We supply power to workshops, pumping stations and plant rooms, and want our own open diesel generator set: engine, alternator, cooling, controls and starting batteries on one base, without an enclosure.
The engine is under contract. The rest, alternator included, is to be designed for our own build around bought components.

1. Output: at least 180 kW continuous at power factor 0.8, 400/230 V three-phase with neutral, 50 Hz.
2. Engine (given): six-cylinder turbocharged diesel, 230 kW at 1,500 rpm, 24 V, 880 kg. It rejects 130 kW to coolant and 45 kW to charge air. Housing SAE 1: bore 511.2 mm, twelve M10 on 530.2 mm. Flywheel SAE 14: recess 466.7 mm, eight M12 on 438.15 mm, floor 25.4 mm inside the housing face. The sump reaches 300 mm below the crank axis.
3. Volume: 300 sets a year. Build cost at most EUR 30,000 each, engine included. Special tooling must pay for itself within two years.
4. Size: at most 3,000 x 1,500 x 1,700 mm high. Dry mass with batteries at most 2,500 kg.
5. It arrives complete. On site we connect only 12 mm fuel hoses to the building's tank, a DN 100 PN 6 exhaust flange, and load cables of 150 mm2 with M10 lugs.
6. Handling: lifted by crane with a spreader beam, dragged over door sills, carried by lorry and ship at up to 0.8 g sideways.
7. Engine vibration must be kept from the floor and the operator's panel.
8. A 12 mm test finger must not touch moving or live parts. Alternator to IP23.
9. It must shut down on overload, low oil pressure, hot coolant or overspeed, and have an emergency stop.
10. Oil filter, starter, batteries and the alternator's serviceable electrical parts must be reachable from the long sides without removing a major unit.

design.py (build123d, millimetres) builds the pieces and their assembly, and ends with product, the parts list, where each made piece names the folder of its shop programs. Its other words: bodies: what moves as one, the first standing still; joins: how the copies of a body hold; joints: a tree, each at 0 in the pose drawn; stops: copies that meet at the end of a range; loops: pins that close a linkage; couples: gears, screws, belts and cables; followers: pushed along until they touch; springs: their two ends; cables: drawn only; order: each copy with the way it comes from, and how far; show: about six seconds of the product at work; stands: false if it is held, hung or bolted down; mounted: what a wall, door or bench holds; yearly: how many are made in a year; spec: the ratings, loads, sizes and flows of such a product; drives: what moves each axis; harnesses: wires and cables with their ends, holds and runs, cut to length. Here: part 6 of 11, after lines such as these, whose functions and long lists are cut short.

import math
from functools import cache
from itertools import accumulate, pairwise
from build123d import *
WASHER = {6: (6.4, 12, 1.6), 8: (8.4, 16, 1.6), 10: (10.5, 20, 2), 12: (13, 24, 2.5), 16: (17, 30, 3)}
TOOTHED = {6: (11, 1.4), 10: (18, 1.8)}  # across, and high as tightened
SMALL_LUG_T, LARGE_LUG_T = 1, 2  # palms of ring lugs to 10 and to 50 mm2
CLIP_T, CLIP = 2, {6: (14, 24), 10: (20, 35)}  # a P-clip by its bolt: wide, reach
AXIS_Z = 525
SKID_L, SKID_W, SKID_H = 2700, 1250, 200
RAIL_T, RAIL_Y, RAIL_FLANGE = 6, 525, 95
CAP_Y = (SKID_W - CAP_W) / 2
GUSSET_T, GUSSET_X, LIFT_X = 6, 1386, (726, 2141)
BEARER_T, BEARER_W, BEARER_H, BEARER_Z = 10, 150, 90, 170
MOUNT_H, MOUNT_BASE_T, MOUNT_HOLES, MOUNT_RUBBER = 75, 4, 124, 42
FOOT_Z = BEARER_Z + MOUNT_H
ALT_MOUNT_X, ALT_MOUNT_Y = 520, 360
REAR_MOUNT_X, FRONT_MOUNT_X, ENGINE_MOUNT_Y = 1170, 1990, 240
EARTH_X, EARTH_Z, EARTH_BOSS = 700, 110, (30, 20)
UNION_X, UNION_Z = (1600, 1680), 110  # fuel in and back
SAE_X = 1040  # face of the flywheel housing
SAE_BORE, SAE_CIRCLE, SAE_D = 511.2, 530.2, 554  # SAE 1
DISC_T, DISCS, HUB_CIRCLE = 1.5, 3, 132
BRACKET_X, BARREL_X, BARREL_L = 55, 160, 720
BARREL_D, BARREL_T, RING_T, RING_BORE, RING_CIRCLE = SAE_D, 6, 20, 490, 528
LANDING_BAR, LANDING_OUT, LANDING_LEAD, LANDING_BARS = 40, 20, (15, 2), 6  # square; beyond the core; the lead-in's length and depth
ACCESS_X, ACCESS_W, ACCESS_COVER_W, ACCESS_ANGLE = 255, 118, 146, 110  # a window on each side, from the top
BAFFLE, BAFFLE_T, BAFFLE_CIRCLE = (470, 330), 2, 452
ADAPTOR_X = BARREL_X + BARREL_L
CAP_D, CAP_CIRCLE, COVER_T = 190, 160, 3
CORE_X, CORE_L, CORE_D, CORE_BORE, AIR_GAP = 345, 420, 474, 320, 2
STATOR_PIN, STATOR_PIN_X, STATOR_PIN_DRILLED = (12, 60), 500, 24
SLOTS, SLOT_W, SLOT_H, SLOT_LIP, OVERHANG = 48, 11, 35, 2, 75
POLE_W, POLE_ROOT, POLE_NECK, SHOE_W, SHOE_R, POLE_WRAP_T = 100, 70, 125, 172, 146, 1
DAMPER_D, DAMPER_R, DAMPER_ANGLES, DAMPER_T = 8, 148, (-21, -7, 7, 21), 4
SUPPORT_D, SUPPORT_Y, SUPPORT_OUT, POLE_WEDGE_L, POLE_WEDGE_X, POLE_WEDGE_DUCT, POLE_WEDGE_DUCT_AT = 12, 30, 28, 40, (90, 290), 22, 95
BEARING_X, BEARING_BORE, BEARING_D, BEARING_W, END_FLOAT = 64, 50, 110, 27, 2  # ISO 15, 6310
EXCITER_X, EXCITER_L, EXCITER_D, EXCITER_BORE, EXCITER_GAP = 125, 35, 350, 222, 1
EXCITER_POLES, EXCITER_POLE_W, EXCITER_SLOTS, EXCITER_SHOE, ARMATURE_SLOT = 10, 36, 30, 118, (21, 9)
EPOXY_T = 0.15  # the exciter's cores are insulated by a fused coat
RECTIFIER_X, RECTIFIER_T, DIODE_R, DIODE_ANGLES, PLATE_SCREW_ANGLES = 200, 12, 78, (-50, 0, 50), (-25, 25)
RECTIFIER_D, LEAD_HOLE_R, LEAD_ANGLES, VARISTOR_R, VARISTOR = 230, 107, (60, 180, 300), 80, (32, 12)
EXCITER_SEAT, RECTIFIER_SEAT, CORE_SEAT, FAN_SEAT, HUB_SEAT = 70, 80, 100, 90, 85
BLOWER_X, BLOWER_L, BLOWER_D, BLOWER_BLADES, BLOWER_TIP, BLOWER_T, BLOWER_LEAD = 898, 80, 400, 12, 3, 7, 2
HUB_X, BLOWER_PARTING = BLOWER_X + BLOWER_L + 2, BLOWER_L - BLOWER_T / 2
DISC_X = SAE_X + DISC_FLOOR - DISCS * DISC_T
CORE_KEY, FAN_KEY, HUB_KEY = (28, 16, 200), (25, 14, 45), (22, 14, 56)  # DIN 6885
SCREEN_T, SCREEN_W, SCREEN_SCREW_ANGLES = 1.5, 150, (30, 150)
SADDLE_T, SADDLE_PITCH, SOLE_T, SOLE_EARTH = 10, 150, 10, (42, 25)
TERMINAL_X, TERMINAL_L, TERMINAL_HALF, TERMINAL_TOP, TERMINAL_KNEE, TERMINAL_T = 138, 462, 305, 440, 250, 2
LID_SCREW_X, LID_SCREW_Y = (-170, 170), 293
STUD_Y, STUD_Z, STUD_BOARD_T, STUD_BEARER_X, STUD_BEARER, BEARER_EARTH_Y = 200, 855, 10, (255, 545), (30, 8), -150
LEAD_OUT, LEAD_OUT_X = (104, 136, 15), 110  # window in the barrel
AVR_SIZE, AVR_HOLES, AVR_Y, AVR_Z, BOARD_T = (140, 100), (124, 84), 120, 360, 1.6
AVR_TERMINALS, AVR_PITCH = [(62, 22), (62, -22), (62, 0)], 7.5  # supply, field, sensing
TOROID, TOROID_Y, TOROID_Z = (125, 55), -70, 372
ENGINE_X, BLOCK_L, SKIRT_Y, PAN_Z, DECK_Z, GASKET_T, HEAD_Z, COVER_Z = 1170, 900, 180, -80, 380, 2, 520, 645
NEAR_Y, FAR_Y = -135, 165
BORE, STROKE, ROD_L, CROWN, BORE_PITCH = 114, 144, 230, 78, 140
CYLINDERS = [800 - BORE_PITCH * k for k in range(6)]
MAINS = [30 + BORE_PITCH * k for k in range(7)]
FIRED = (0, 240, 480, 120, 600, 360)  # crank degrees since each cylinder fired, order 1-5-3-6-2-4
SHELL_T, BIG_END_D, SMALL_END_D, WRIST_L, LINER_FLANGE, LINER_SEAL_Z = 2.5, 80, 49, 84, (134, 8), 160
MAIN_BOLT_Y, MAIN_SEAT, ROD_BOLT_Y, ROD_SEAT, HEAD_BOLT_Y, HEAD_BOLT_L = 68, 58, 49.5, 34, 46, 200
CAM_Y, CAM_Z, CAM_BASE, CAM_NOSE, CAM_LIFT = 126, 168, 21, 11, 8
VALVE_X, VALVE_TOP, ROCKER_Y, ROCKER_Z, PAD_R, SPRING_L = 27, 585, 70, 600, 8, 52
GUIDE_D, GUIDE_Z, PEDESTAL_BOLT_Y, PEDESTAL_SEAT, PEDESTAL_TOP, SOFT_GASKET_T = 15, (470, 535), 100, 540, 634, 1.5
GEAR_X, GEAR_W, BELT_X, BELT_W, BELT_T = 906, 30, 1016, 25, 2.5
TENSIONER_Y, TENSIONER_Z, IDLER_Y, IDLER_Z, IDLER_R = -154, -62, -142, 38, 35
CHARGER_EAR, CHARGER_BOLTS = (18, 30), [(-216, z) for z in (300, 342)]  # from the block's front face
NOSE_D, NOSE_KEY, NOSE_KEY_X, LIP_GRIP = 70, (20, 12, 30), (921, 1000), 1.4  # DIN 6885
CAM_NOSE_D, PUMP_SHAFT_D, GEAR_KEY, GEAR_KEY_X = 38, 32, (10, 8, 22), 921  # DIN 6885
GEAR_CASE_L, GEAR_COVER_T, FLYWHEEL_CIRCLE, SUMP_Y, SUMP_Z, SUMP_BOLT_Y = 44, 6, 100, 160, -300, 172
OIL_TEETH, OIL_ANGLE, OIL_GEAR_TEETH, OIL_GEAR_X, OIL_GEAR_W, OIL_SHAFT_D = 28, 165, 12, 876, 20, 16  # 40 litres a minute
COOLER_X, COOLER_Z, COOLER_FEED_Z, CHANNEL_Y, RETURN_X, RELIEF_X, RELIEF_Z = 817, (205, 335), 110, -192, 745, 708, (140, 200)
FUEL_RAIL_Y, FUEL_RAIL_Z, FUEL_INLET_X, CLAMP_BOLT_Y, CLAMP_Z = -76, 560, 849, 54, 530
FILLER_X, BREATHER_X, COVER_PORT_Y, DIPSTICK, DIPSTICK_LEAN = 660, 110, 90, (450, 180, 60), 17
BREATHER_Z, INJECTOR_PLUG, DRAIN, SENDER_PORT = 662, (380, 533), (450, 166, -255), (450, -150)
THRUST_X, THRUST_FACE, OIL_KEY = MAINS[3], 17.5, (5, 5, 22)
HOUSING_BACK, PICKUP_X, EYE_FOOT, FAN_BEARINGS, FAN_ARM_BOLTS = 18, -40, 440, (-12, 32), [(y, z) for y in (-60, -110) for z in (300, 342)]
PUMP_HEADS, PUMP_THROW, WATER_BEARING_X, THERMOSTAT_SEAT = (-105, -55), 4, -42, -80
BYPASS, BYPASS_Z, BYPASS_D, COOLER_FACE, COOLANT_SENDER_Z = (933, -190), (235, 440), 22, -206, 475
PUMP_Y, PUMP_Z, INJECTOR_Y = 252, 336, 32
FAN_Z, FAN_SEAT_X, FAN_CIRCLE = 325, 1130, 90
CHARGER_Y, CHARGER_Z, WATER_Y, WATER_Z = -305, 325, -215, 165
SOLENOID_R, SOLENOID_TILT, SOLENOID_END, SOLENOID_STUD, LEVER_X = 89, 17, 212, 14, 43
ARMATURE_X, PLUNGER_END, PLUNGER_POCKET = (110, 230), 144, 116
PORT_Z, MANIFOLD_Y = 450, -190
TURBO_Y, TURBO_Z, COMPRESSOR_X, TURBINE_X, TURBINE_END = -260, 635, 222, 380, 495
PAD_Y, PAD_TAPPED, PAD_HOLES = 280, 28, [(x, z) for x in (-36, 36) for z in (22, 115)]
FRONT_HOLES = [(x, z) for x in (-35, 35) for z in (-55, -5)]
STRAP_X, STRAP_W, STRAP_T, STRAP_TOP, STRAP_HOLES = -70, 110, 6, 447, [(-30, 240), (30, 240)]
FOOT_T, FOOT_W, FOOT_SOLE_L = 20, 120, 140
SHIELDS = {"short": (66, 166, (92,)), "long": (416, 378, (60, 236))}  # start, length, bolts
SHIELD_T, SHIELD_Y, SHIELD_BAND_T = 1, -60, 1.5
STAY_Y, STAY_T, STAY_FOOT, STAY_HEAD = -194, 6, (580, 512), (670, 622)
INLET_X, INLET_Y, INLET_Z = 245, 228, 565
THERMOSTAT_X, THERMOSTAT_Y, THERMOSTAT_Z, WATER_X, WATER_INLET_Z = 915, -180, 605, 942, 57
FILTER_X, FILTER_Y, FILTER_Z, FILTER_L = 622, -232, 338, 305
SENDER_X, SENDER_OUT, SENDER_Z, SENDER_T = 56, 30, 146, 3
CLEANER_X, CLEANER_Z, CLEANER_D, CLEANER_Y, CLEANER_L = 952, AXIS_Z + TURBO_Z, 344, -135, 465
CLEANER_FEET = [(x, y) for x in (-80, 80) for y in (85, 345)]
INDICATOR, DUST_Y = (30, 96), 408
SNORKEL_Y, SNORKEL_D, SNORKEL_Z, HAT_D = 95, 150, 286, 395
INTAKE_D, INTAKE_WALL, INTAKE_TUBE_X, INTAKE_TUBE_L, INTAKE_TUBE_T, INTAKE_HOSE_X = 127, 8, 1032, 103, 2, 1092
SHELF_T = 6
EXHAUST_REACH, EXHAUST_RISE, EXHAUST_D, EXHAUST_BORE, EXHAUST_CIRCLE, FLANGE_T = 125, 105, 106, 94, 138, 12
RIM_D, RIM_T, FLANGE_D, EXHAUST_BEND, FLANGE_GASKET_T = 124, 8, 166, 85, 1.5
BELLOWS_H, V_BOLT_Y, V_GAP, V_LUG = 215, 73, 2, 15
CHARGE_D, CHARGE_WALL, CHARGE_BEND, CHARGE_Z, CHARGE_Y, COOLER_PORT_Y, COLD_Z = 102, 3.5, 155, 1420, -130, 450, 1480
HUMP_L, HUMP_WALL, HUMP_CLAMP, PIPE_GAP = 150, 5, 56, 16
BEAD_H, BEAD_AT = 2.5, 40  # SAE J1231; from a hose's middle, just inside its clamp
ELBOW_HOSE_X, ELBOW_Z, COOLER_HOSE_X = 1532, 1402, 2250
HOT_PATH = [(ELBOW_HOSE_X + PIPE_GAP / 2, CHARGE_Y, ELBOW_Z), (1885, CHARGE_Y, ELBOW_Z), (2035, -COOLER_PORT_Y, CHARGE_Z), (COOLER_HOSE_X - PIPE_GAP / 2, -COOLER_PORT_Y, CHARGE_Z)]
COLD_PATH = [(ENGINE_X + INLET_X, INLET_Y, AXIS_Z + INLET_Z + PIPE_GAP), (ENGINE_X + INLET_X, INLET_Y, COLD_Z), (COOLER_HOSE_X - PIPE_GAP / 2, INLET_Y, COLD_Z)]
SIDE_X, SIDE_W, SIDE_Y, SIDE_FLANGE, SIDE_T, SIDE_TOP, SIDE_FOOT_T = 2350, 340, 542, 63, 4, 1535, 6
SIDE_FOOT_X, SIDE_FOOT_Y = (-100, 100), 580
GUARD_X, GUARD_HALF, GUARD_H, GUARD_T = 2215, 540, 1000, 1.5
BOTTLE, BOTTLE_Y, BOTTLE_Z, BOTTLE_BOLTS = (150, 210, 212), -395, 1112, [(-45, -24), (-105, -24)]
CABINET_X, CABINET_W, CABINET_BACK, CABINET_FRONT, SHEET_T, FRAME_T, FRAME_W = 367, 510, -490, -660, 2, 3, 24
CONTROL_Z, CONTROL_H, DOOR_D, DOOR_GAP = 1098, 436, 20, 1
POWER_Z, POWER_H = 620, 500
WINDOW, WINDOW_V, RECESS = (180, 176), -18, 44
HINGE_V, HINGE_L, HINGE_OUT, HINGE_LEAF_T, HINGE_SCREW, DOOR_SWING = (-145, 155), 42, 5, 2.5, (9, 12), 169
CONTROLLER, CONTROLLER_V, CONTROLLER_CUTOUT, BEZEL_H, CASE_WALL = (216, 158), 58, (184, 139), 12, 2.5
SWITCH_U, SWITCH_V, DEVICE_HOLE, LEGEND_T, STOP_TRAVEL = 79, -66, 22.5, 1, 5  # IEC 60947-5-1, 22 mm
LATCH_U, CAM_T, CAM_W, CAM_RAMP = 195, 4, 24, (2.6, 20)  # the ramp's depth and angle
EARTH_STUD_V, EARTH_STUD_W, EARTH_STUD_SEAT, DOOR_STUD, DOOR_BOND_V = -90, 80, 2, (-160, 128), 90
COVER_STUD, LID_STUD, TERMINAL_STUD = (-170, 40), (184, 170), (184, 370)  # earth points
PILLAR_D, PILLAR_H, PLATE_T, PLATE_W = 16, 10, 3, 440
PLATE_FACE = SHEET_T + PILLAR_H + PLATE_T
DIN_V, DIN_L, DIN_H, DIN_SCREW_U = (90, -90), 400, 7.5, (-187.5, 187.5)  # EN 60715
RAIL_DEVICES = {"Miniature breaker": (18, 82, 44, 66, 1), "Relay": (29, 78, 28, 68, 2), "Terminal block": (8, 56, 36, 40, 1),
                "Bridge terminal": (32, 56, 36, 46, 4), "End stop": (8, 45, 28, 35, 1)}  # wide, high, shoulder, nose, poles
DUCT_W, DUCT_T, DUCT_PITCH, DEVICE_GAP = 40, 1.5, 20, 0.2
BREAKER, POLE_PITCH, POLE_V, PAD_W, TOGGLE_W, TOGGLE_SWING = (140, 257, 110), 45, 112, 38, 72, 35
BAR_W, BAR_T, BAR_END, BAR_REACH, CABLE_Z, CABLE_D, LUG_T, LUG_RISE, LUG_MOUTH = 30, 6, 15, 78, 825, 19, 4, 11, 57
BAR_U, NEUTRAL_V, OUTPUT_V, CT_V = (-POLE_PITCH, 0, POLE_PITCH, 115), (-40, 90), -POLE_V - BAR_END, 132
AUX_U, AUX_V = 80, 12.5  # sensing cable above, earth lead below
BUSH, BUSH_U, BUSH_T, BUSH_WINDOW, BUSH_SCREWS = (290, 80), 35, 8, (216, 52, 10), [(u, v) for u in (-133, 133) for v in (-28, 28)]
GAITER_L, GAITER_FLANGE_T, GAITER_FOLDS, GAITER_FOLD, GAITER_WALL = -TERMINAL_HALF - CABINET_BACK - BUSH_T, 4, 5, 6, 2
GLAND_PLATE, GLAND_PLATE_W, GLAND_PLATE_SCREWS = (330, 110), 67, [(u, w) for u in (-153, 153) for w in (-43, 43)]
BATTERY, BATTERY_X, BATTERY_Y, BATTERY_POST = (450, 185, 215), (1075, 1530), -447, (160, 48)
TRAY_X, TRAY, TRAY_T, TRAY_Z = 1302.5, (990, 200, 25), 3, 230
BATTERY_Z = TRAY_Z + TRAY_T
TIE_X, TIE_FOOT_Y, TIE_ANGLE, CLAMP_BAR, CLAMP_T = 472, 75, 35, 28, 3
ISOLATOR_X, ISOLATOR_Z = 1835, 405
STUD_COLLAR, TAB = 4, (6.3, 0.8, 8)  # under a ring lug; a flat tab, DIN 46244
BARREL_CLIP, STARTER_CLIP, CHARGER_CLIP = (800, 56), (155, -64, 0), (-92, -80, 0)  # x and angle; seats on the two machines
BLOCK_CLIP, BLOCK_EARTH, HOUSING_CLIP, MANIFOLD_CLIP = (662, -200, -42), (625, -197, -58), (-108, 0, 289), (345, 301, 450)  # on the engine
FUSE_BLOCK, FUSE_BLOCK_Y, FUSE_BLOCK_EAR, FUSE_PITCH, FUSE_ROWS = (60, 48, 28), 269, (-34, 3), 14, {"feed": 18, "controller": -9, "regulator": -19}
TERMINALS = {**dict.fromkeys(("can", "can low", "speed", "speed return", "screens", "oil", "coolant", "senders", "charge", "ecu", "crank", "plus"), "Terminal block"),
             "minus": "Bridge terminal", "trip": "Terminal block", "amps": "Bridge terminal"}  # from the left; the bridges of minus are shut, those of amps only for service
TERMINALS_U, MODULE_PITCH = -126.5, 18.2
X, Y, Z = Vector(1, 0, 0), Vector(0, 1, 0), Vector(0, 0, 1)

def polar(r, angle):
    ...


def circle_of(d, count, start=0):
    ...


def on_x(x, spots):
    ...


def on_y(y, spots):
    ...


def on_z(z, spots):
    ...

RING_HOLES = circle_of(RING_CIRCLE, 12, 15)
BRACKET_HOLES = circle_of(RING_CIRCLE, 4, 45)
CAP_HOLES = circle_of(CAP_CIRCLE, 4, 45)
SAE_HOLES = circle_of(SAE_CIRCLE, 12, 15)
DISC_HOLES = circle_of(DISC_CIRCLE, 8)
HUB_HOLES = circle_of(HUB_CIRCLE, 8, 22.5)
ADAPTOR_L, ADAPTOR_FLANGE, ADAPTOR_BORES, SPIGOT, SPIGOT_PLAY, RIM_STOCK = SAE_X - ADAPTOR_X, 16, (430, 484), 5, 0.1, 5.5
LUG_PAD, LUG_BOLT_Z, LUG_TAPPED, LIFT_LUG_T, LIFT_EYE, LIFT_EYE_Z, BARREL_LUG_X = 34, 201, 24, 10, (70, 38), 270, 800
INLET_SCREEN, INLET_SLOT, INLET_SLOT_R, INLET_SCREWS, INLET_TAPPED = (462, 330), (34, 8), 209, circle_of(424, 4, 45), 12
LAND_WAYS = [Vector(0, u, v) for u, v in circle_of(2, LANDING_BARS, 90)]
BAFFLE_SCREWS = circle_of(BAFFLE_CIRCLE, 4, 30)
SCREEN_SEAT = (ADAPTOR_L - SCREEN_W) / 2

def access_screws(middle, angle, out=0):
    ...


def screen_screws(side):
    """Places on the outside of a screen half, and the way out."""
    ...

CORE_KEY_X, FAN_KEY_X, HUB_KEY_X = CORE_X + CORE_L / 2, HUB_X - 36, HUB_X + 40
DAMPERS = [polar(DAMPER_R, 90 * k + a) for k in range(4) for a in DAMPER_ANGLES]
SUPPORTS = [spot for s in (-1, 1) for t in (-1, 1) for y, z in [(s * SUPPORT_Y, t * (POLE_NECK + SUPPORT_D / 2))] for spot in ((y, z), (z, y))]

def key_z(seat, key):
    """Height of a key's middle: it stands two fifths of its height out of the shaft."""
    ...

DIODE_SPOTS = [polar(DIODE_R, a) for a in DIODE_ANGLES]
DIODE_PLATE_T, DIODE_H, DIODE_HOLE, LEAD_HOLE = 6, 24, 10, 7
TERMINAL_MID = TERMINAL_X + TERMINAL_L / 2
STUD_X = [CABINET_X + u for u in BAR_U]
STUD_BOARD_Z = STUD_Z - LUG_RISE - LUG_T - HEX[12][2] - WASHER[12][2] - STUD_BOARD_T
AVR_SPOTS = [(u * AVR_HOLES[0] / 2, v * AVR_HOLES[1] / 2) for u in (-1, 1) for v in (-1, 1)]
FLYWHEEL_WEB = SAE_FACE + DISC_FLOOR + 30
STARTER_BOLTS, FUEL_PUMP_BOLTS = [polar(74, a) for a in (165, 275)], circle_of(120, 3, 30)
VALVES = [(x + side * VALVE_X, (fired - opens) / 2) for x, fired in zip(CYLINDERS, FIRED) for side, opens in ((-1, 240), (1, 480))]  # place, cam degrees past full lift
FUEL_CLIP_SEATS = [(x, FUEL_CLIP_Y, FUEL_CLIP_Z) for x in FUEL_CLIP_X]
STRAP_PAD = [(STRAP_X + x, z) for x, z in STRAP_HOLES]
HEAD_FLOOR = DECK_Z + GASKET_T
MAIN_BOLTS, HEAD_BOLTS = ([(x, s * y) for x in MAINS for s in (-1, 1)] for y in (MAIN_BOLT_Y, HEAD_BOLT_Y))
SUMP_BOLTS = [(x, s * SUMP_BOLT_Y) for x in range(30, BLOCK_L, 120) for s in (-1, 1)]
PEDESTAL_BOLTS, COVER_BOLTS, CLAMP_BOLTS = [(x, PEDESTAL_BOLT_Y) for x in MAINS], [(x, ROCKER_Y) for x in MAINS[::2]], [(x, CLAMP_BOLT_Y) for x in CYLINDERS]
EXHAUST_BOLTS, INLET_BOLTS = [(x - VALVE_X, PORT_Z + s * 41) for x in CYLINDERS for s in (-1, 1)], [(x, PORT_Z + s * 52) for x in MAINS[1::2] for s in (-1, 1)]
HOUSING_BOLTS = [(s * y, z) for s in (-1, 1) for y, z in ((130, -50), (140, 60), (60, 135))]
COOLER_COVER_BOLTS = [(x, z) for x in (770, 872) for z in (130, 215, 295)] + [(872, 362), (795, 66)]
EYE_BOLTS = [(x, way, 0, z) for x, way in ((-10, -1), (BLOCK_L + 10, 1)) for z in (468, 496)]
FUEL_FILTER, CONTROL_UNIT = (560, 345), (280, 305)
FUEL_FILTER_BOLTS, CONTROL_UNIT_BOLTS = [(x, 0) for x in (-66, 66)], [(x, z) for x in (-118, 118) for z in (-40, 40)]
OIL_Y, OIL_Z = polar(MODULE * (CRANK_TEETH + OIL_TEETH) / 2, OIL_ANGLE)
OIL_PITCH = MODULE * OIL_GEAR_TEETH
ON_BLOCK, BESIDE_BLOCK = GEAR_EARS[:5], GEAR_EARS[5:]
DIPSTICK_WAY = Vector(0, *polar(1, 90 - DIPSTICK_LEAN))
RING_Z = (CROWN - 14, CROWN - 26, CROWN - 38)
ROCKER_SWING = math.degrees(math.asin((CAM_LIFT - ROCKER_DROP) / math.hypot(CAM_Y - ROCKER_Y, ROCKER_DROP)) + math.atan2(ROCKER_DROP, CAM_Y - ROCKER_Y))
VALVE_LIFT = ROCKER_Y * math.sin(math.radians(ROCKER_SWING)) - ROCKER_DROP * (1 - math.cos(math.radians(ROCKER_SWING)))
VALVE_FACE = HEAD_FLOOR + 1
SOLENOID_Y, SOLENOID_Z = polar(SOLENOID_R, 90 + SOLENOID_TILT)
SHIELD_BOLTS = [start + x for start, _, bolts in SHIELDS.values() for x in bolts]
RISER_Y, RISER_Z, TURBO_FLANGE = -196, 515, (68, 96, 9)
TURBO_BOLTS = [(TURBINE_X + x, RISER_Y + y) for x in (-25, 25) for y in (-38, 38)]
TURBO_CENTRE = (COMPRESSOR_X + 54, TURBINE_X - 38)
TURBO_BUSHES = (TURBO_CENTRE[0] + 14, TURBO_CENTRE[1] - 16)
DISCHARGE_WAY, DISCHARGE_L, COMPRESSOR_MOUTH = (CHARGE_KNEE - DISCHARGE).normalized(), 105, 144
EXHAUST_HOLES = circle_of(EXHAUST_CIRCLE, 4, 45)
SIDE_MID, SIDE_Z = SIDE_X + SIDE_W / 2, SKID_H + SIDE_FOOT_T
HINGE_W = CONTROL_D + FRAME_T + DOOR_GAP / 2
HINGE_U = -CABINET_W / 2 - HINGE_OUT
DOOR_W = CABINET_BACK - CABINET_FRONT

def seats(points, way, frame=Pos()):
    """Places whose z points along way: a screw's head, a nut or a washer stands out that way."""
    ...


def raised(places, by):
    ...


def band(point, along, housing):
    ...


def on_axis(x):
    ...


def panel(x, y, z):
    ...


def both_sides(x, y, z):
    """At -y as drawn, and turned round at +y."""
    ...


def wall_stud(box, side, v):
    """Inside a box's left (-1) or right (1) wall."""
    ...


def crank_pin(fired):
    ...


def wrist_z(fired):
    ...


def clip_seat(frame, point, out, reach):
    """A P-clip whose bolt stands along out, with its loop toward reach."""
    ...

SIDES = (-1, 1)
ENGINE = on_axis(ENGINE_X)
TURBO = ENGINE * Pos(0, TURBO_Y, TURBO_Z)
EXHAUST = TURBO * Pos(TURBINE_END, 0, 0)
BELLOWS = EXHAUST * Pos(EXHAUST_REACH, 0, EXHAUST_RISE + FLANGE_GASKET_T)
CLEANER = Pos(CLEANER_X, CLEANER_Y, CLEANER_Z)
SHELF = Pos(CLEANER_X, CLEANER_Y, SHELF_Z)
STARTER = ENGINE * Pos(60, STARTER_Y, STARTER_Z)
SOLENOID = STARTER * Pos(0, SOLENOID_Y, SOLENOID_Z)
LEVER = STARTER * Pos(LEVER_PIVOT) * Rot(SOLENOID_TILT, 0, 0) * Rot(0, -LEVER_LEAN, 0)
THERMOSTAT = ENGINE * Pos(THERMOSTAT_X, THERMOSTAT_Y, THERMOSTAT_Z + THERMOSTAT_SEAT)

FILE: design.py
RELIEF = ENGINE * Pos(RELIEF_X, CHANNEL_Y, RELIEF_Z[1])
FUEL_PUMP = ENGINE * Pos(BLOCK_L, PUMP_Y, PUMP_Z)
SENDER_SEAT = ENGINE * Pos(0, -PAD_Y - FOOT_T, 0)
SENDER = SENDER_SEAT * Pos(SENDER_X, -SENDER_OUT, SENDER_Z)
RECTIFIER = on_axis(RECTIFIER_X + RECTIFIER_T)
REGULATOR = Plane((TERMINAL_X + TERMINAL_L - 12, AVR_Y, AXIS_Z + AVR_Z), x_dir=-Y, z_dir=-X).location
BOTTLE_SEAT = Pos(GUARD_X - GUARD_T, BOTTLE_Y, BOTTLE_Z)
CONTROL, POWER = panel(CABINET_X, CABINET_BACK, CONTROL_Z), panel(CABINET_X, CABINET_BACK, POWER_Z)
DOOR = CONTROL * Pos(0, 0, DOOR_W)
DESK = DOOR * Pos(0, CONTROLLER_V, 0)
LATCH = DOOR * Pos(LATCH_U, 0, 0)
SELECTOR, STOP = (DOOR * Pos(s * SWITCH_U, SWITCH_V, LEGEND_T) for s in SIDES)
BREAKER_SEAT = POWER * Pos(0, WINDOW_V, PLATE_FACE)
BARS = BREAKER_SEAT * Pos(0, 0, PAD_W)
BOX_BUSH, TERMINAL_BUSH = POWER * Pos(BUSH_U, CABLE_Z - POWER_Z, -BUSH_T), panel(CABINET_X + BUSH_U, -TERMINAL_HALF, CABLE_Z)
GLANDS = Pos(CABINET_X, CABINET_BACK - GLAND_PLATE_W, POWER_Z - POWER_H / 2 - PLATE_T)
RAILS = [CONTROL * Pos(0, v, PLATE_FACE + DIN_H) for v in DIN_V]
HINGES = [Pos(CABINET_X + HINGE_U, CABINET_BACK - HINGE_W, CONTROL_Z + v) for v in HINGE_V]
ISOLATOR = panel(ISOLATOR_X, BATTERY_Y - TRAY[1] / 2 + TRAY_T, ISOLATOR_Z)
LEFT_X, RIGHT_X = CABINET_X - CABINET_W / 2, CABINET_X + CABINET_W / 2
LUG_Y, LUG_Z = CABINET_BACK - PLATE_FACE - PAD_W - BAR_REACH + BAR_END, CABLE_Z - LUG_RISE
MOUNTS = [(x, s * y) for x, y in ((ALT_MOUNT_X, ALT_MOUNT_Y), (REAR_MOUNT_X, ENGINE_MOUNT_Y), (FRONT_MOUNT_X, ENGINE_MOUNT_Y)) for s in SIDES]
SIDE_FOOT_BOLTS = [(SIDE_MID + x, s * SIDE_FOOT_Y) for s in SIDES for x in SIDE_FOOT_X]
PISTONS = [ENGINE * Pos(x, 0, wrist_z(fired)) for x, fired in zip(CYLINDERS, FIRED)]
RODS = [ENGINE * Pos(x, *crank_pin(fired)) * Rot(math.degrees(math.asin(crank_pin(fired)[0] / ROD_L)), 0, 0) for x, fired in zip(CYLINDERS, FIRED)]
OPEN = [past == 0 for _, past in VALVES]  # two valves stand at full lift
TAPPETS = [ENGINE * Pos(x, CAM_Y, CAM_Z + CAM_BASE + CAM_LIFT * up) for (x, _), up in zip(VALVES, OPEN)]
SPRING_SEATS = [ENGINE * Pos(x, 0, HEAD_Z) for x, _ in VALVES]
HUMPS = [((ELBOW_HOSE_X, CHARGE_Y, ELBOW_Z), X, Z), ((COOLER_HOSE_X, -COOLER_PORT_Y, CHARGE_Z), X, Z), (Vector(COLD_PATH[0]) - Z * PIPE_GAP / 2, Z, Y), ((COOLER_HOSE_X, INLET_Y, COLD_Z), X, -Y)]
POSTS = [Pos(x + s * BATTERY_POST[0], BATTERY_Y + BATTERY_POST[1], BATTERY_Z + BATTERY[2] + 2) * Rot(0, 0, a) for (x, s, a) in
         ((BATTERY_X[0], 1, 15), (BATTERY_X[1], 1, -10), (BATTERY_X[0], -1, 60), (BATTERY_X[1], -1, 165))]
EARTH = Plane((EARTH_X, RAIL_Y - RAIL_T, EARTH_Z), x_dir=-Z, z_dir=-Y).location
FRAME_EARTH = Pos(ALT_MOUNT_X + SOLE_EARTH[0], ALT_MOUNT_Y + SOLE_EARTH[1], FOOT_Z + SOLE_T)
EARTH_STUDS = [wall_stud(CONTROL, -1, DOOR_BOND_V), wall_stud(CONTROL, 1, EARTH_STUD_V), wall_stud(POWER, -1, EARTH_STUD_V), DOOR * Plane((*DOOR_STUD, -SHEET_T), x_dir=-Y, z_dir=-Z).location,
               wall_stud(POWER, -1, COVER_STUD[1]), POWER * Plane((*COVER_STUD, DOOR_W - SHEET_T), x_dir=-X, z_dir=-Z).location,
               Plane((TERMINAL_STUD[0], TERMINAL_HALF - TERMINAL_T, AXIS_Z + TERMINAL_STUD[1]), x_dir=-Z, z_dir=-Y).location, Plane((*LID_STUD, AXIS_Z + TERMINAL_TOP), x_dir=-Y, z_dir=-Z).location]
HARNESS_CLIPS = [ENGINE * Plane(p, x_dir=-Z, z_dir=-Y).location for p in on_y(-PAD_Y - STRAP_T, STRAP_PAD)]
FAR_CLIPS = [clip_seat(ENGINE, p, Y, -Z) for p in on_y(PAD_Y + STRAP_T, STRAP_PAD)]
BOSS_CLIPS = [clip_seat(ENGINE, BLOCK_CLIP, -Y, Z) * Rot(0, 0, -20), clip_seat(ENGINE, HOUSING_CLIP, Z, -X), clip_seat(ENGINE, MANIFOLD_CLIP, Y, X)]
CHARGER = ENGINE * Pos(BELT_X, CHARGER_Y, CHARGER_Z)
SMALL_CLIPS = [clip_seat(STARTER, STARTER_CLIP, -Y, Z), clip_seat(CHARGER, CHARGER_CLIP, -Y, X) * Rot(0, 0, -15)]
TRUNK_CLIP = on_axis(BARREL_CLIP[0]) * Rot(BARREL_CLIP[1], 0, 0) * Pos(0, 0, BARREL_D / 2) * Rot(0, 0, 90)
STARTER_STUDS = seats([*[(SOLENOID_END + STUD_COLLAR, SOLENOID_Y, SOLENOID_Z + s * SOLENOID_STUD) for s in (1, -1)], (312 + STUD_COLLAR, -20, -20)], X, STARTER)  # battery, solenoid out, motor
ISOLATOR_STUDS = seats([(0, s * 14, -42 - STUD_COLLAR) for s in SIDES], -Z, ISOLATOR)
CHARGER_STUD, = seats([(-135 - STUD_COLLAR, -20, 44)], -X, CHARGER)
TERMINAL_EDGES = list(accumulate((RAIL_DEVICES[piece][0] + DEVICE_GAP for piece in TERMINALS.values()), initial=TERMINALS_U))
FUEL_CLIPS = [ENGINE * Plane(p, x_dir=X * -s, z_dir=Y).location for s, p in zip(SIDES, FUEL_CLIP_SEATS)]
TIES = [Pos(TRAY_X + s * TIE_X, BATTERY_Y + TIE_FOOT_Y, BATTERY_Z) * Rot(TIE_ANGLE, 0, 0) for s in SIDES]

AT = {
    # skid
    "Rail": [Pos(SKID_L / 2, -RAIL_Y, 0)],
    "Far rail": [Pos(SKID_L / 2, RAIL_Y, 0)],
    "Rail cap": [Pos(SKID_L / 2, -CAP_Y, SKID_H)],
    "Far rail cap": [Pos(SKID_L / 2, CAP_Y, SKID_H)],
    "End plate": [Pos(x, s * CAP_Y, 0) * Rot(0, 0, a) for s in SIDES for x, a in ((0, 0), (SKID_L, 180))],
    "End member": [Pos(), Pos(SKID_L, 0, 0) * Rot(0, 0, 180)],
    "Gusset": both_sides(GUSSET_X, RAIL_Y, 0),
    "Lifting gusset": [p for x in LIFT_X for p in both_sides(x, RAIL_Y, 0)],
    "Alternator bearer": [Pos(ALT_MOUNT_X, 0, BEARER_Z)],
    "Engine bearer": [Pos(x, 0, BEARER_Z) for x in (REAR_MOUNT_X, FRONT_MOUNT_X)],
    "Earth boss": [EARTH],
    "Earth washer": (earth_seats := raised(earth_lugs := [EARTH * Pos(0, 0, EARTH_BOSS[1]), FRAME_EARTH, *raised(block_earth := seats([BLOCK_EARTH], -Y, ENGINE), SMALL_LUG_T)], LARGE_LUG_T)),
    "Earth bolt": raised(earth_seats, TOOTHED[10][1]),
    "Fuel union": (unions := seats([(x, RAIL_Y, UNION_Z) for x in UNION_X], Y)),
    "Union nut": [p * Pos(0, 0, -RAIL_T) * Rot(180, 0, 0) for p in unions],
    **dict.fromkeys(["Mount", "Mount bell"], [Pos(x, y, BEARER_Z) for x, y in MOUNTS]),
    "Mount bolt": [Pos(x, y + s * MOUNT_HOLES / 2, BEARER_Z + MOUNT_BASE_T) for x, y in MOUNTS for s in SIDES],
    "Foot bolt": [Pos(x, y, FOOT_Z + SOLE_T) for x, y in MOUNTS[:2]],
    "Engine mount bolt": [Pos(x, y, FOOT_Z + FOOT_T) for x, y in MOUNTS[2:]],
    "Rear foot": (rear_feet := both_sides(REAR_MOUNT_X, PAD_Y, AXIS_Z)),
    "Rear foot bolt": [p * Pos(0, 0, SENDER_T * (k == 3)) for k, p in enumerate(p for foot in rear_feet for p in seats(on_y(-FOOT_T, PAD_HOLES), -Y, foot))],
    "Front foot": (front_feet := both_sides(FRONT_MOUNT_X, SKIRT_Y, AXIS_Z)),
    "Foot sole": [Pos(x, y, FOOT_Z) for x, y in MOUNTS[2:]],
    "Front foot bolt": [p for foot in front_feet for p in seats(on_y(-FOOT_T, FRONT_HOLES), -Y, foot)],
    # alternator
    "Barrel": [on_axis(BARREL_X)],
    "Barrel ring": [on_axis(BARREL_X), on_axis(ADAPTOR_X) * Rot(0, 0, 180)],
    "Landing bar": [on_axis(CORE_X) * Rot(360 * k / LANDING_BARS, 0, 0) for k in range(LANDING_BARS)],
    "Saddle": [on_axis(ALT_MOUNT_X + (s * SADDLE_PITCH - SADDLE_T) / 2) for s in SIDES],
    "Sole": [Pos(ALT_MOUNT_X, s * ALT_MOUNT_Y, FOOT_Z) for s in SIDES],
    "Stator core": [on_axis(CORE_X)],
    "Stator pin": [p for way in LAND_WAYS for p in seats([way * (BARREL_D / 2 - STATOR_PIN[1])], way, on_axis(STATOR_PIN_X))],
    "Stator winding": [on_axis(CORE_X)],
    **dict.fromkeys(["Slot liner", "Slot wedge"], [on_axis(CORE_X) * Rot(360 * k / SLOTS, 0, 0) for k in range(SLOTS)]),
    "Rear bracket": [on_axis(BRACKET_X)],
    "Bracket bolt": seats(on_x(-25, BRACKET_HOLES), -X, on_axis(BARREL_X)),
    "Rear cap": [on_axis(BRACKET_X - COVER_T)],
    "Cap screw": seats(on_x(-COVER_T, CAP_HOLES), -X, on_axis(BRACKET_X)),
    "Lifting lug": (rear_lug := [on_axis(BRACKET_X + LUG_PAD - LIFT_LUG_T)]),
    "Lifting lug bolt": seats([(0, 0, LUG_BOLT_Z)], -X, rear_lug[0]),
    "Barrel lug": [on_axis(BARREL_LUG_X)],
    "Inlet screen": [on_axis(BARREL_X)],
    "Access cover": [on_axis(ACCESS_X) * Rot(s * ACCESS_ANGLE, 0, 0) for s in SIDES],
    "Exciter stator": [on_axis(EXCITER_X)],
    "Exciter coil": [on_axis(EXCITER_X + EXCITER_L / 2) * Rot(360 * k / EXCITER_POLES, 0, 0) * Pos(0, 0, EXCITER_SHOE + EPOXY_T) for k in range(EXCITER_POLES)],
    "Bearing outer ring": (bearing := seats([(BEARING_X, 0, AXIS_Z)], X)),
    "Bearing inner ring": bearing,
    "Bearing O-ring": raised(bearing, BEARING_W / 2),
    "Wave spring": raised(bearing, -END_FLOAT),
    "Adaptor": [on_axis(ADAPTOR_X)],
    "Baffle": (baffle := [on_axis(ADAPTOR_X + ADAPTOR_FLANGE)]),
    "Adaptor bolt": seats(on_x(ADAPTOR_FLANGE, RING_HOLES), X, on_axis(ADAPTOR_X)) + seats(on_x(-ADAPTOR_FLANGE, SAE_HOLES), -X, on_axis(SAE_X)),
    "Screen": [on_axis(ADAPTOR_X + SCREEN_SEAT), on_axis(SAE_X - SCREEN_SEAT) * Rot(0, 0, 180)],
    "Screen screw": [
        *[p for s in SIDES for spot, way in screen_screws(s) for p in seats([spot], way, on_axis(ADAPTOR_X + SCREEN_SEAT))],  # outlet
        *seats(on_x(SCREEN_T, INLET_SCREWS), X, on_axis(BARREL_X)),  # rear inlet
        *seats(on_x(BAFFLE_T, BAFFLE_SCREWS), X, baffle[0]),  # baffle
        *[p for s in SIDES for spot, way in access_screws(0, s * ACCESS_ANGLE, SCREEN_T) for p in seats([spot], way, on_axis(ACCESS_X))],  # access covers
    ],
    "Shaft": [on_axis(BEARING_X)],
    "Core key": [on_axis(CORE_KEY_X) * Pos(0, 0, key_z(CORE_SEAT, CORE_KEY))],
    "Fan key": [on_axis(FAN_KEY_X) * Pos(0, 0, key_z(FAN_SEAT, FAN_KEY))],
    "Hub key": [on_axis(HUB_KEY_X) * Pos(0, 0, key_z(HUB_SEAT, HUB_KEY))],
    "Rotor core": [on_axis(CORE_X)],
    "Damper plate": [on_axis(CORE_X - DAMPER_T), on_axis(CORE_X + CORE_L)],
    "Damper bar": [on_axis(CORE_X - DAMPER_T) * Pos(0, y, z) for y, z in DAMPERS],
    "Field coil": (field_poles := [on_axis(CORE_X + CORE_L / 2) * Rot(90 * k, 0, 0) for k in range(4)]),
    "Pole wrap": field_poles,
    "Root collar": raised(field_poles, POLE_ROOT),
    "Shoe collar": raised(field_poles, POLE_NECK - POLE_WRAP_T),
    "Coil support": [on_axis(CORE_X - DAMPER_T - SUPPORT_OUT) * Pos(0, y, z) for y, z in SUPPORTS],
    "Pole wedge": [on_axis(CORE_X + x) * Rot(90 * k, 0, 0) for x in POLE_WEDGE_X for k in range(4)],
    "Exciter core": [on_axis(EXCITER_X)],
    "Exciter winding": [on_axis(EXCITER_X)],
    "Rectifier hub": [on_axis(RECTIFIER_X)],
    "Rectifier circlip": seats([(RECTIFIER_X, 0, AXIS_Z)], -X),
    "Diode plate": [on_axis(RECTIFIER_X + RECTIFIER_T) * Rot(a, 0, 0) for a in (0, 180)],
    "Diode": seats(on_x(DIODE_PLATE_T, DIODE_SPOTS), X, RECTIFIER),  # in the plus plate
    "Reverse diode": seats(on_x(DIODE_PLATE_T, DIODE_SPOTS), X, RECTIFIER * Rot(180, 0, 0)),  # in the minus plate
    "Diode plate screw": (field_lugs := seats(on_x(DIODE_PLATE_T, [polar(DIODE_R, a + turn) for turn in (0, 180) for a in PLATE_SCREW_ANGLES]), X, RECTIFIER)),  # the thin ring lug under each adds no height
    "Varistor": (varistor := seats([(0, 0, VARISTOR_R)], X, RECTIFIER)),
    "Varistor screw": raised(varistor, VARISTOR[1]),
    "Alternator fan": [on_axis(BLOWER_X)],
    "Drive hub": [on_axis(HUB_X)],
    "Drive disc": [on_axis(DISC_X + k * DISC_T) for k in range(DISCS)],
    "Hub washer": (hub_seats := seats(on_x(DISCS * DISC_T, HUB_HOLES), X, on_axis(DISC_X))),
    "Hub bolt": raised(hub_seats, WASHER[16][2]),
    "Disc washer": (disc_seats := seats(on_x(0, DISC_HOLES), -X, on_axis(DISC_X))),
    "Disc bolt": raised(disc_seats, WASHER[12][2]),
    # terminal box
    "Terminal box rear": [on_axis(TERMINAL_X)],
    "Terminal box front": [on_axis(TERMINAL_X + TERMINAL_L - TERMINAL_T)],
    "Terminal box side": [on_axis(TERMINAL_MID)],
    "Terminal box far side": [on_axis(TERMINAL_MID)],
    "Terminal box lid": [Pos(TERMINAL_MID, 0, AXIS_Z + TERMINAL_TOP + TERMINAL_T) * Rot(180, 0, 0)],
    "Lid screw": [Pos(TERMINAL_MID + x, s * LID_SCREW_Y, AXIS_Z + TERMINAL_TOP + TERMINAL_T) for x in LID_SCREW_X for s in SIDES],
    "Stud bearer": [Pos(x, 0, STUD_BOARD_Z) for x in STUD_BEARER_X],
    "Stud board": [Pos(STUD_BEARER_X[0], STUD_Y, STUD_BOARD_Z)],
    "Stud board bolt": [Pos(x, STUD_Y, STUD_BOARD_Z + STUD_BOARD_T) for x in STUD_BEARER_X],
    "Stud lug": (stud_lugs := [Pos(x, STUD_Y, STUD_Z - LUG_RISE) * Rot(0, 0, 180) for x in STUD_X]) + [Pos(x, STUD_Y, STUD_Z - LUG_RISE) * Rot(180, 0, 0) for x in STUD_X],  # the main cables', and under them the stator leads'
    "Stud washer": [
        *(under_board := seats([(x, STUD_Y, STUD_BOARD_Z) for x in STUD_X], -Z)),
        *(on_board := [Pos(x, STUD_Y, STUD_BOARD_Z + STUD_BOARD_T) for x in STUD_X]),
        *(stud_seats := raised(stud_lugs, LUG_T)),  # the fuse feeds' thin ring lugs add no height
    ],
    "Terminal stud": raised(under_board, WASHER[12][2]),
    "Stud nut": raised(on_board, WASHER[12][2]) + raised(stud_seats, WASHER[12][2]),
    "Regulator standoff": [REGULATOR * Pos(u, v, -12) for u, v in AVR_SPOTS],
    "Regulator board": [REGULATOR],
    "Regulator terminal": [REGULATOR * Pos(u, v, BOARD_T) * Rot(0, 0, -90) for u, v in AVR_TERMINALS],
    "Regulator screw": [REGULATOR * Pos(u, v, BOARD_T) for u, v in AVR_SPOTS],
    "Regulator transformer": (toroid := seats([(TERMINAL_L - TERMINAL_T, TOROID_Y, TOROID_Z)], -X, on_axis(TERMINAL_X))),
    "Transformer bolt": seats([(0, 0, -TERMINAL_T)], -Z, toroid[0]),
    "Cable bush": [BOX_BUSH],
    "Cable gland": [BOX_BUSH * Pos(u - BUSH_U, 0, BUSH_T) for u in BAR_U],
    "Small gland": [BOX_BUSH * Pos(AUX_U - BUSH_U, s * AUX_V, BUSH_T) for s in SIDES],
    "Window edging": [on_axis(BARREL_X + LEAD_OUT_X)],
    "Fuse block": (fuse_block := [Pos(STUD_BEARER_X[1], FUSE_BLOCK_Y, STUD_BOARD_Z)]),
    "Fuse block screw": [fuse_block[0] * Pos(0, *FUSE_BLOCK_EAR)],
    "Gaiter": [TERMINAL_BUSH],
    "Bush screw": seats(on_z(GAITER_FLANGE_T, BUSH_SCREWS), Z, TERMINAL_BUSH) + seats(on_z(-GAITER_FLANGE_T, BUSH_SCREWS), -Z, BOX_BUSH),
    # engine
    **dict.fromkeys(["Engine block", "Crankshaft", "Cylinder head", "Rocker shaft", "Fuel rail", "Valve cover", "Sump", "Oil pump", "Flywheel housing", "Crank seal", "Flywheel", "Ring gear",
                     "Gear case", "Fan bracket", "Oil cooler", "Exhaust manifold", "Inlet manifold"], [ENGINE]),
    "Main cap": (mains := [ENGINE * Pos(x, 0, 0) for x in MAINS]),
    "Main shell": [place for place, x in zip(mains, MAINS) if x != THRUST_X],
    "Thrust shell": [ENGINE * Pos(THRUST_X, 0, 0)],
    "Main bolt": seats(on_z(-MAIN_SEAT, MAIN_BOLTS), -Z, ENGINE),
    "Liner": [ENGINE * Pos(x, 0, DECK_Z) for x in CYLINDERS],
    "Liner seal": [ENGINE * Pos(x, 0, LINER_SEAL_Z) for x in CYLINDERS],
    "Connecting rod": RODS,
    "Rod cap": RODS,
    "Rod bolt": [rod * Pos(0, s * ROD_BOLT_Y, -ROD_SEAT) * Rot(180, 0, 0) for rod in RODS for s in SIDES],
    "Rod shell": RODS,
    "Rod bush": raised(RODS, ROD_L),
    "Piston": PISTONS,
    "Piston pin": PISTONS,
    "Piston circlip": [p for piston in PISTONS for s in SIDES for p in seats([X * s * WRIST_L / 2], X * s, piston)],
    "Piston ring": [p * Pos(0, 0, z) for p in PISTONS for z in RING_Z],
    "Camshaft": [ENGINE * Pos(0, CAM_Y, CAM_Z)],
    "Crank gear": [ENGINE * Pos(GEAR_X, 0, 0)],
    "Crank key": [ENGINE * Pos(x, 0, key_z(NOSE_D, NOSE_KEY)) for x in NOSE_KEY_X],
    "Cam gear": [ENGINE * Pos(GEAR_X, CAM_Y, CAM_Z)],
    "Pump gear": [ENGINE * Pos(GEAR_X, PUMP_Y, PUMP_Z)],
    "Gear key": [ENGINE * Pos(GEAR_KEY_X, y, z + key_z(d, GEAR_KEY)) for y, z, d in ((CAM_Y, CAM_Z, CAM_NOSE_D), (PUMP_Y, PUMP_Z, PUMP_SHAFT_D))],
    "Oil drive gear": [ENGINE * Pos(GEAR_X, OIL_Y, OIL_Z)],
    "Oil drive key": [ENGINE * Pos(GEAR_KEY_X, OIL_Y, OIL_Z + key_z(OIL_SHAFT_D, OIL_KEY))],
    "Oil pump gear": [ENGINE * Pos(0, OIL_Y, OIL_Z)],
    "Oil pump idler": [ENGINE * Pos(0, OIL_Y, OIL_Z - OIL_PITCH)],
    "Suction pipe": [ENGINE],
    "Tappet": TAPPETS,
    "Pushrod": raised(TAPPETS, 62),

    "Rocker": [ENGINE * Pos(x, ROCKER_Y, ROCKER_Z) * Rot(ROCKER_SWING * up, 0, 0) for (x, _), up in zip(VALVES, OPEN)],
    "Valve": [p * Pos(0, 0, VALVE_FACE - HEAD_Z - VALVE_LIFT * up) for p, up in zip(SPRING_SEATS, OPEN)],
    "Spring retainer": (retainers := [p * Pos(0, 0, SPRING_L - VALVE_LIFT * up) for p, up in zip(SPRING_SEATS, OPEN)]),
    "Valve collets": retainers,
    "Valve guide": SPRING_SEATS,
    "Valve spring": [p for p, up in zip(SPRING_SEATS, OPEN) if not up],
    "Pressed valve spring": [p for p, up in zip(SPRING_SEATS, OPEN) if up],
    "Head gasket": [ENGINE * Pos(0, 0, DECK_Z)],
    "Injector": [ENGINE * Pos(x, INJECTOR_Y, HEAD_FLOOR) for x in CYLINDERS],
    "Injector clamp": (injector_clamps := [ENGINE * Pos(x, y, CLAMP_Z) for x, y in CLAMP_BOLTS]),
    "Injector bolt": raised(injector_clamps, 12),
    "Head bolt": [ENGINE * Pos(x, y, HEAD_Z) for x, y in HEAD_BOLTS],
    "Cover gasket": raised([ENGINE], HEAD_Z),
    "Filler cap": [ENGINE * Pos(FILLER_X, COVER_PORT_Y, COVER_Z + 8)],
    "Sump gasket": raised([ENGINE], PAN_Z),
    "Drain plug": seats([DRAIN], Y, ENGINE),
    "Dipstick": seats([Vector(DIPSTICK) + DIPSTICK_WAY * 55], DIPSTICK_WAY, ENGINE),
    "Gear cover": (gear_cover := [ENGINE * Pos(BLOCK_L + GEAR_CASE_L, 0, 0)]),
    "Front seal": gear_cover,
    "Gear case bolt": seats(on_x(GEAR_COVER_T, ON_BLOCK), X, gear_cover[0]),
    "Pulley plate": (pulley_plate := seats([(BELT_X + 14.5, 0, 0)], X, ENGINE)),
    "Crank bolt": seats(on_x(FLYWHEEL_WEB, circle_of(FLYWHEEL_CIRCLE, 8)), -X, ENGINE) + raised(pulley_plate, 6),
    **dict.fromkeys(["Crank pulley", "Belt"], [ENGINE * Pos(BELT_X, 0, 0)]),
    "Fan hub": [ENGINE * Pos(BELT_X, 0, FAN_Z)],
    "Fan bearing": [ENGINE * Pos(BELT_X + x, 0, FAN_Z) for x in FAN_BEARINGS],
    "Tensioner": (tensioner := [ENGINE * Pos(BELT_X, TENSIONER_Y, TENSIONER_Z)]),
    "Tensioner arm": tensioner,
    "Tensioner pulley": [ENGINE * Pos(BELT_X, IDLER_Y, IDLER_Z)],
    "Engine bolt M10x30": seats(on_y(NEAR_Y - 12, EXHAUST_BOLTS), -Y, ENGINE) + seats(on_x(BLOCK_L + 18, FAN_ARM_BOLTS) + on_x(BLOCK_L + CHARGER_EAR[1], CHARGER_BOLTS), X, ENGINE),
    **dict.fromkeys(["Charger", "Charger rotor"], [ENGINE * Pos(BELT_X, CHARGER_Y, CHARGER_Z)]),
    "Charger stator": [ENGINE * Pos(BELT_X, CHARGER_Y, CHARGER_Z)],
    **dict.fromkeys(["Water pump", "Water pump rotor"], [ENGINE * Pos(BELT_X, WATER_Y, WATER_Z)]),
    "Pulley shaft bearing": [ENGINE * Pos(BELT_X + WATER_BEARING_X + x, WATER_Y, WATER_Z) for x in (0, 13)] + [ENGINE * Pos(BELT_X + x, CHARGER_Y, CHARGER_Z) for x in (-124, -32)],
    "Water pump seal": [ENGINE * Pos(WATER_X + 26, WATER_Y, WATER_Z)],
    **dict.fromkeys(["Fuel pump", "Fuel pump shaft"], [FUEL_PUMP]),
    "Pump plunger": [FUEL_PUMP * Pos(x, 22, 0) for x in PUMP_HEADS],
    **dict.fromkeys(["Starter motor", "Starter solenoid", "Starter pinion"], [STARTER]),
    "Starter armature": [STARTER],
    "Starter field coil": [STARTER * Rot(90 * k, 0, 0) for k in range(4)],
    "Starter brush": [STARTER * Rot(45 + 90 * k, 0, 0) for k in range(4)],
    "Solenoid coil": [SOLENOID],
    "Solenoid plunger": [SOLENOID],
    "Plunger spring": seats([(PLUNGER_POCKET, 0, 0)], X, SOLENOID),
    "Shift lever": [LEVER],
    **dict.fromkeys(["Compressor housing", "Turbo bearing housing", "Turbine housing", "Turbo rotor", "Discharge elbow"], [TURBO]),
    "Turbo bush": [TURBO * Pos(x, 0, 0) for x in TURBO_BUSHES],
    "Turbo seal ring": [TURBO * Pos(x - 4, 0, 0) for x in TURBO_CENTRE],
    "Turbo heat shield": [TURBO],
    "Engine bolt M8x25": [
        *[ENGINE * Pos(x, y, COVER_Z) for x, y in COVER_BOLTS],  # valve cover
        *seats(on_x(GEAR_COVER_T, BESIDE_BLOCK), X, gear_cover[0]),  # gear cover
        *[ENGINE * Pos(x, y, RISER_Z + 13) for x, y in TURBO_BOLTS],  # turbocharger
    ],
    "Thermostat housing": raised([THERMOSTAT], -THERMOSTAT_SEAT),
    "Thermostat": [THERMOSTAT],
    "Thermostat valve": [THERMOSTAT],
    "Thermostat spring": raised([THERMOSTAT], -31),
    "Bypass pipe": [ENGINE * Pos(*BYPASS, BYPASS_Z[0])],
    "Cooler plates": [ENGINE * Pos(COOLER_X, -SKIRT_Y, 0)],
    "Engine bolt M10x40": seats(on_y(COOLER_FACE, COOLER_COVER_BOLTS), -Y, ENGINE) + [ENGINE * Pos(x, y, PEDESTAL_SEAT) for x, y in PEDESTAL_BOLTS],
    "Relief plunger": [RELIEF],
    "Relief spring": raised([RELIEF], RELIEF_Z[0] - RELIEF_Z[1] - 6),
    "Oil filter": (oil_filter := [ENGINE * Pos(FILTER_X, FILTER_Y, FILTER_Z)]),
    "Fuel filter": (fuel_filter := [ENGINE * Pos(FUEL_FILTER[0], FAR_Y, FUEL_FILTER[1])]),
    "Oil filter element": raised(oil_filter, -12),
    "Fuel filter element": [fuel_filter[0] * Pos(0, 68, -15)],
    "Engine control unit": (control_unit := [ENGINE * Pos(CONTROL_UNIT[0], FAR_Y, CONTROL_UNIT[1])]),
    "Engine bolt M8x20": [
        *[ENGINE * Pos(x, y, PAN_Z - SOFT_GASKET_T - 6) * Rot(180, 0, 0) for x, y in SUMP_BOLTS],  # sump
        *seats(on_y(FAR_Y + 12, INLET_BOLTS), Y, ENGINE),  # inlet manifold
        *seats(on_y(12, FUEL_FILTER_BOLTS), Y, fuel_filter[0]) + seats(on_y(12, CONTROL_UNIT_BOLTS), Y, control_unit[0]),  # fuel filter and control unit
        *seats(on_x(-16, FUEL_PUMP_BOLTS), -X, FUEL_PUMP),  # fuel pump
    ],
    "Oil pressure sender": [SENDER],
    "Sender bracket": [SENDER_SEAT],
    "Sender nut": [SENDER * Pos(0, 0, -SENDER_T) * Rot(180, 0, 0)],
    "Coolant sender": seats([(THERMOSTAT_X, THERMOSTAT_Y - 40, COOLANT_SENDER_Z)], -Y, ENGINE),
    "Speed pickup": seats([(PICKUP_X, 0, SAE_D / 2)], Z, ENGINE),
    "Lifting eye": [ENGINE * Pos(x, 0, EYE_FOOT) for x in (-10, BLOCK_L)],
    "Engine bolt M12x35": [
        *seats(on_x(12, STARTER_BOLTS), X, STARTER),  # starter
        *seats(on_x(-HOUSING_BACK, HOUSING_BOLTS), -X, ENGINE),  # flywheel housing
        *[p for x, way, y, z in EYE_BOLTS for p in seats([(x, y, z)], X * way, ENGINE)],  # lifting eyes
    ],
    "Fuel clip": FUEL_CLIPS,
    "Fuel clip bolt": raised(FUEL_CLIPS, CLIP_T),
    # intake and exhaust
    "Cleaner strap": [ENGINE * Pos(STRAP_X, 0, 0)],
    "Harness clip": HARNESS_CLIPS + FAR_CLIPS + BOSS_CLIPS,
    "Harness clip bolt": raised(BOSS_CLIPS, CLIP_T),
    "Small clip": SMALL_CLIPS,
    "Trunk clip": [TRUNK_CLIP],
    "Clip screw": raised([*SMALL_CLIPS, TRUNK_CLIP], CLIP_T),
    "Terminal nut": raised(raised(STARTER_STUDS[:1], SMALL_LUG_T) + STARTER_STUDS[1:] + ISOLATOR_STUDS, LARGE_LUG_T) + raised([CHARGER_STUD], SMALL_LUG_T),
    "Strap bolt": raised(HARNESS_CLIPS + FAR_CLIPS, CLIP_T),
    "Cleaner shelf": [SHELF],
    "Cleaner bolt": seats(on_z(-SHELF_T, CLEANER_FEET), -Z, SHELF),
    **dict.fromkeys(["Air cleaner", "Air element", "Intake elbow"], [CLEANER]),
    "Rain hat": [CLEANER * Pos(0, SNORKEL_Y, SNORKEL_Z)],
    "Restriction indicator": seats(on_y(0, [INDICATOR]), -Y, CLEANER),
    "Dust valve": [CLEANER * Pos(0, DUST_Y, -CLEANER_D / 2 - 6)],
    "Intake tube": [Pos(INTAKE_TUBE_X, TURBO_Y, CLEANER_Z)],
    "Intake hose": [Pos(INTAKE_HOSE_X, TURBO_Y, CLEANER_Z)],
    "Intake clamp": [band((CLEANER_X, CLEANER_Y - 28, CLEANER_Z), Y, -Z), band((INTAKE_TUBE_X + 14, TURBO_Y, CLEANER_Z), X, -Z), band((INTAKE_HOSE_X + 14, TURBO_Y, CLEANER_Z), X, Y)],
    "Compressor clamp": [band((ENGINE_X + COMPRESSOR_MOUTH + 22, TURBO_Y, CLEANER_Z), X, -Z)],
    "Hot pipe": [Pos(*HOT_PATH[0])],
    "Cold pipe": [Pos(*COLD_PATH[0])],
    "Hump hose": (humps := [band(*h) for h in HUMPS]),
    "Charge clamp": [h * Pos(0, 0, s * HUMP_CLAMP) for h in humps for s in SIDES],
    "Hose bead": [h * Pos(0, 0, s * BEAD_AT) for h, s in zip(humps, (1, -1, 1, -1))],
    "Exhaust elbow": [EXHAUST],
    "V band": [EXHAUST, EXHAUST * Rot(180, 0, 0)],
    "V band bolt": seats([(0, s * V_BOLT_Y, V_LUG) for s in SIDES], Z, EXHAUST),
    "V band nut": seats([(0, s * V_BOLT_Y, -V_LUG) for s in SIDES], -Z, EXHAUST),
    "Exhaust gasket": raised([BELLOWS], -FLANGE_GASKET_T),
    "Bellows": [BELLOWS],
    "Bellows bolt": [BELLOWS * Pos(x, y, FLANGE_T) for x, y in EXHAUST_HOLES],
    "Exhaust stay": [ENGINE * Pos(STAY_FOOT[0], STAY_Y, STAY_FOOT[1])],
    "Stay bolt": seats(on_y(STAY_Y - STAY_T, [STAY_FOOT]), -Y, ENGINE) + seats(on_y(STAY_Y, [STAY_HEAD]), Y, ENGINE),
    "Short heat shield": [ENGINE * Pos(SHIELDS["short"][0], MANIFOLD_Y, PORT_Z)],
    "Long heat shield": [ENGINE * Pos(SHIELDS["long"][0], MANIFOLD_Y, PORT_Z)],
    "Shield band": [ENGINE * Pos(SHIELD_BOLTS[-1], MANIFOLD_Y, PORT_Z)],
    "Shield bolt": seats([(x, MANIFOLD_Y + SHIELD_Y - SHIELD_BAND_T * (x == SHIELD_BOLTS[-1]), PORT_Z) for x in SHIELD_BOLTS], -Y, ENGINE),
    # radiator
    "Radiator side": [Pos(SIDE_MID, -SIDE_Y, SIDE_Z)],
    "Radiator far side": [Pos(SIDE_MID, SIDE_Y, SIDE_Z)],
    "Radiator foot": [Pos(SIDE_MID, s * SIDE_FOOT_Y, SKID_H) for s in SIDES],
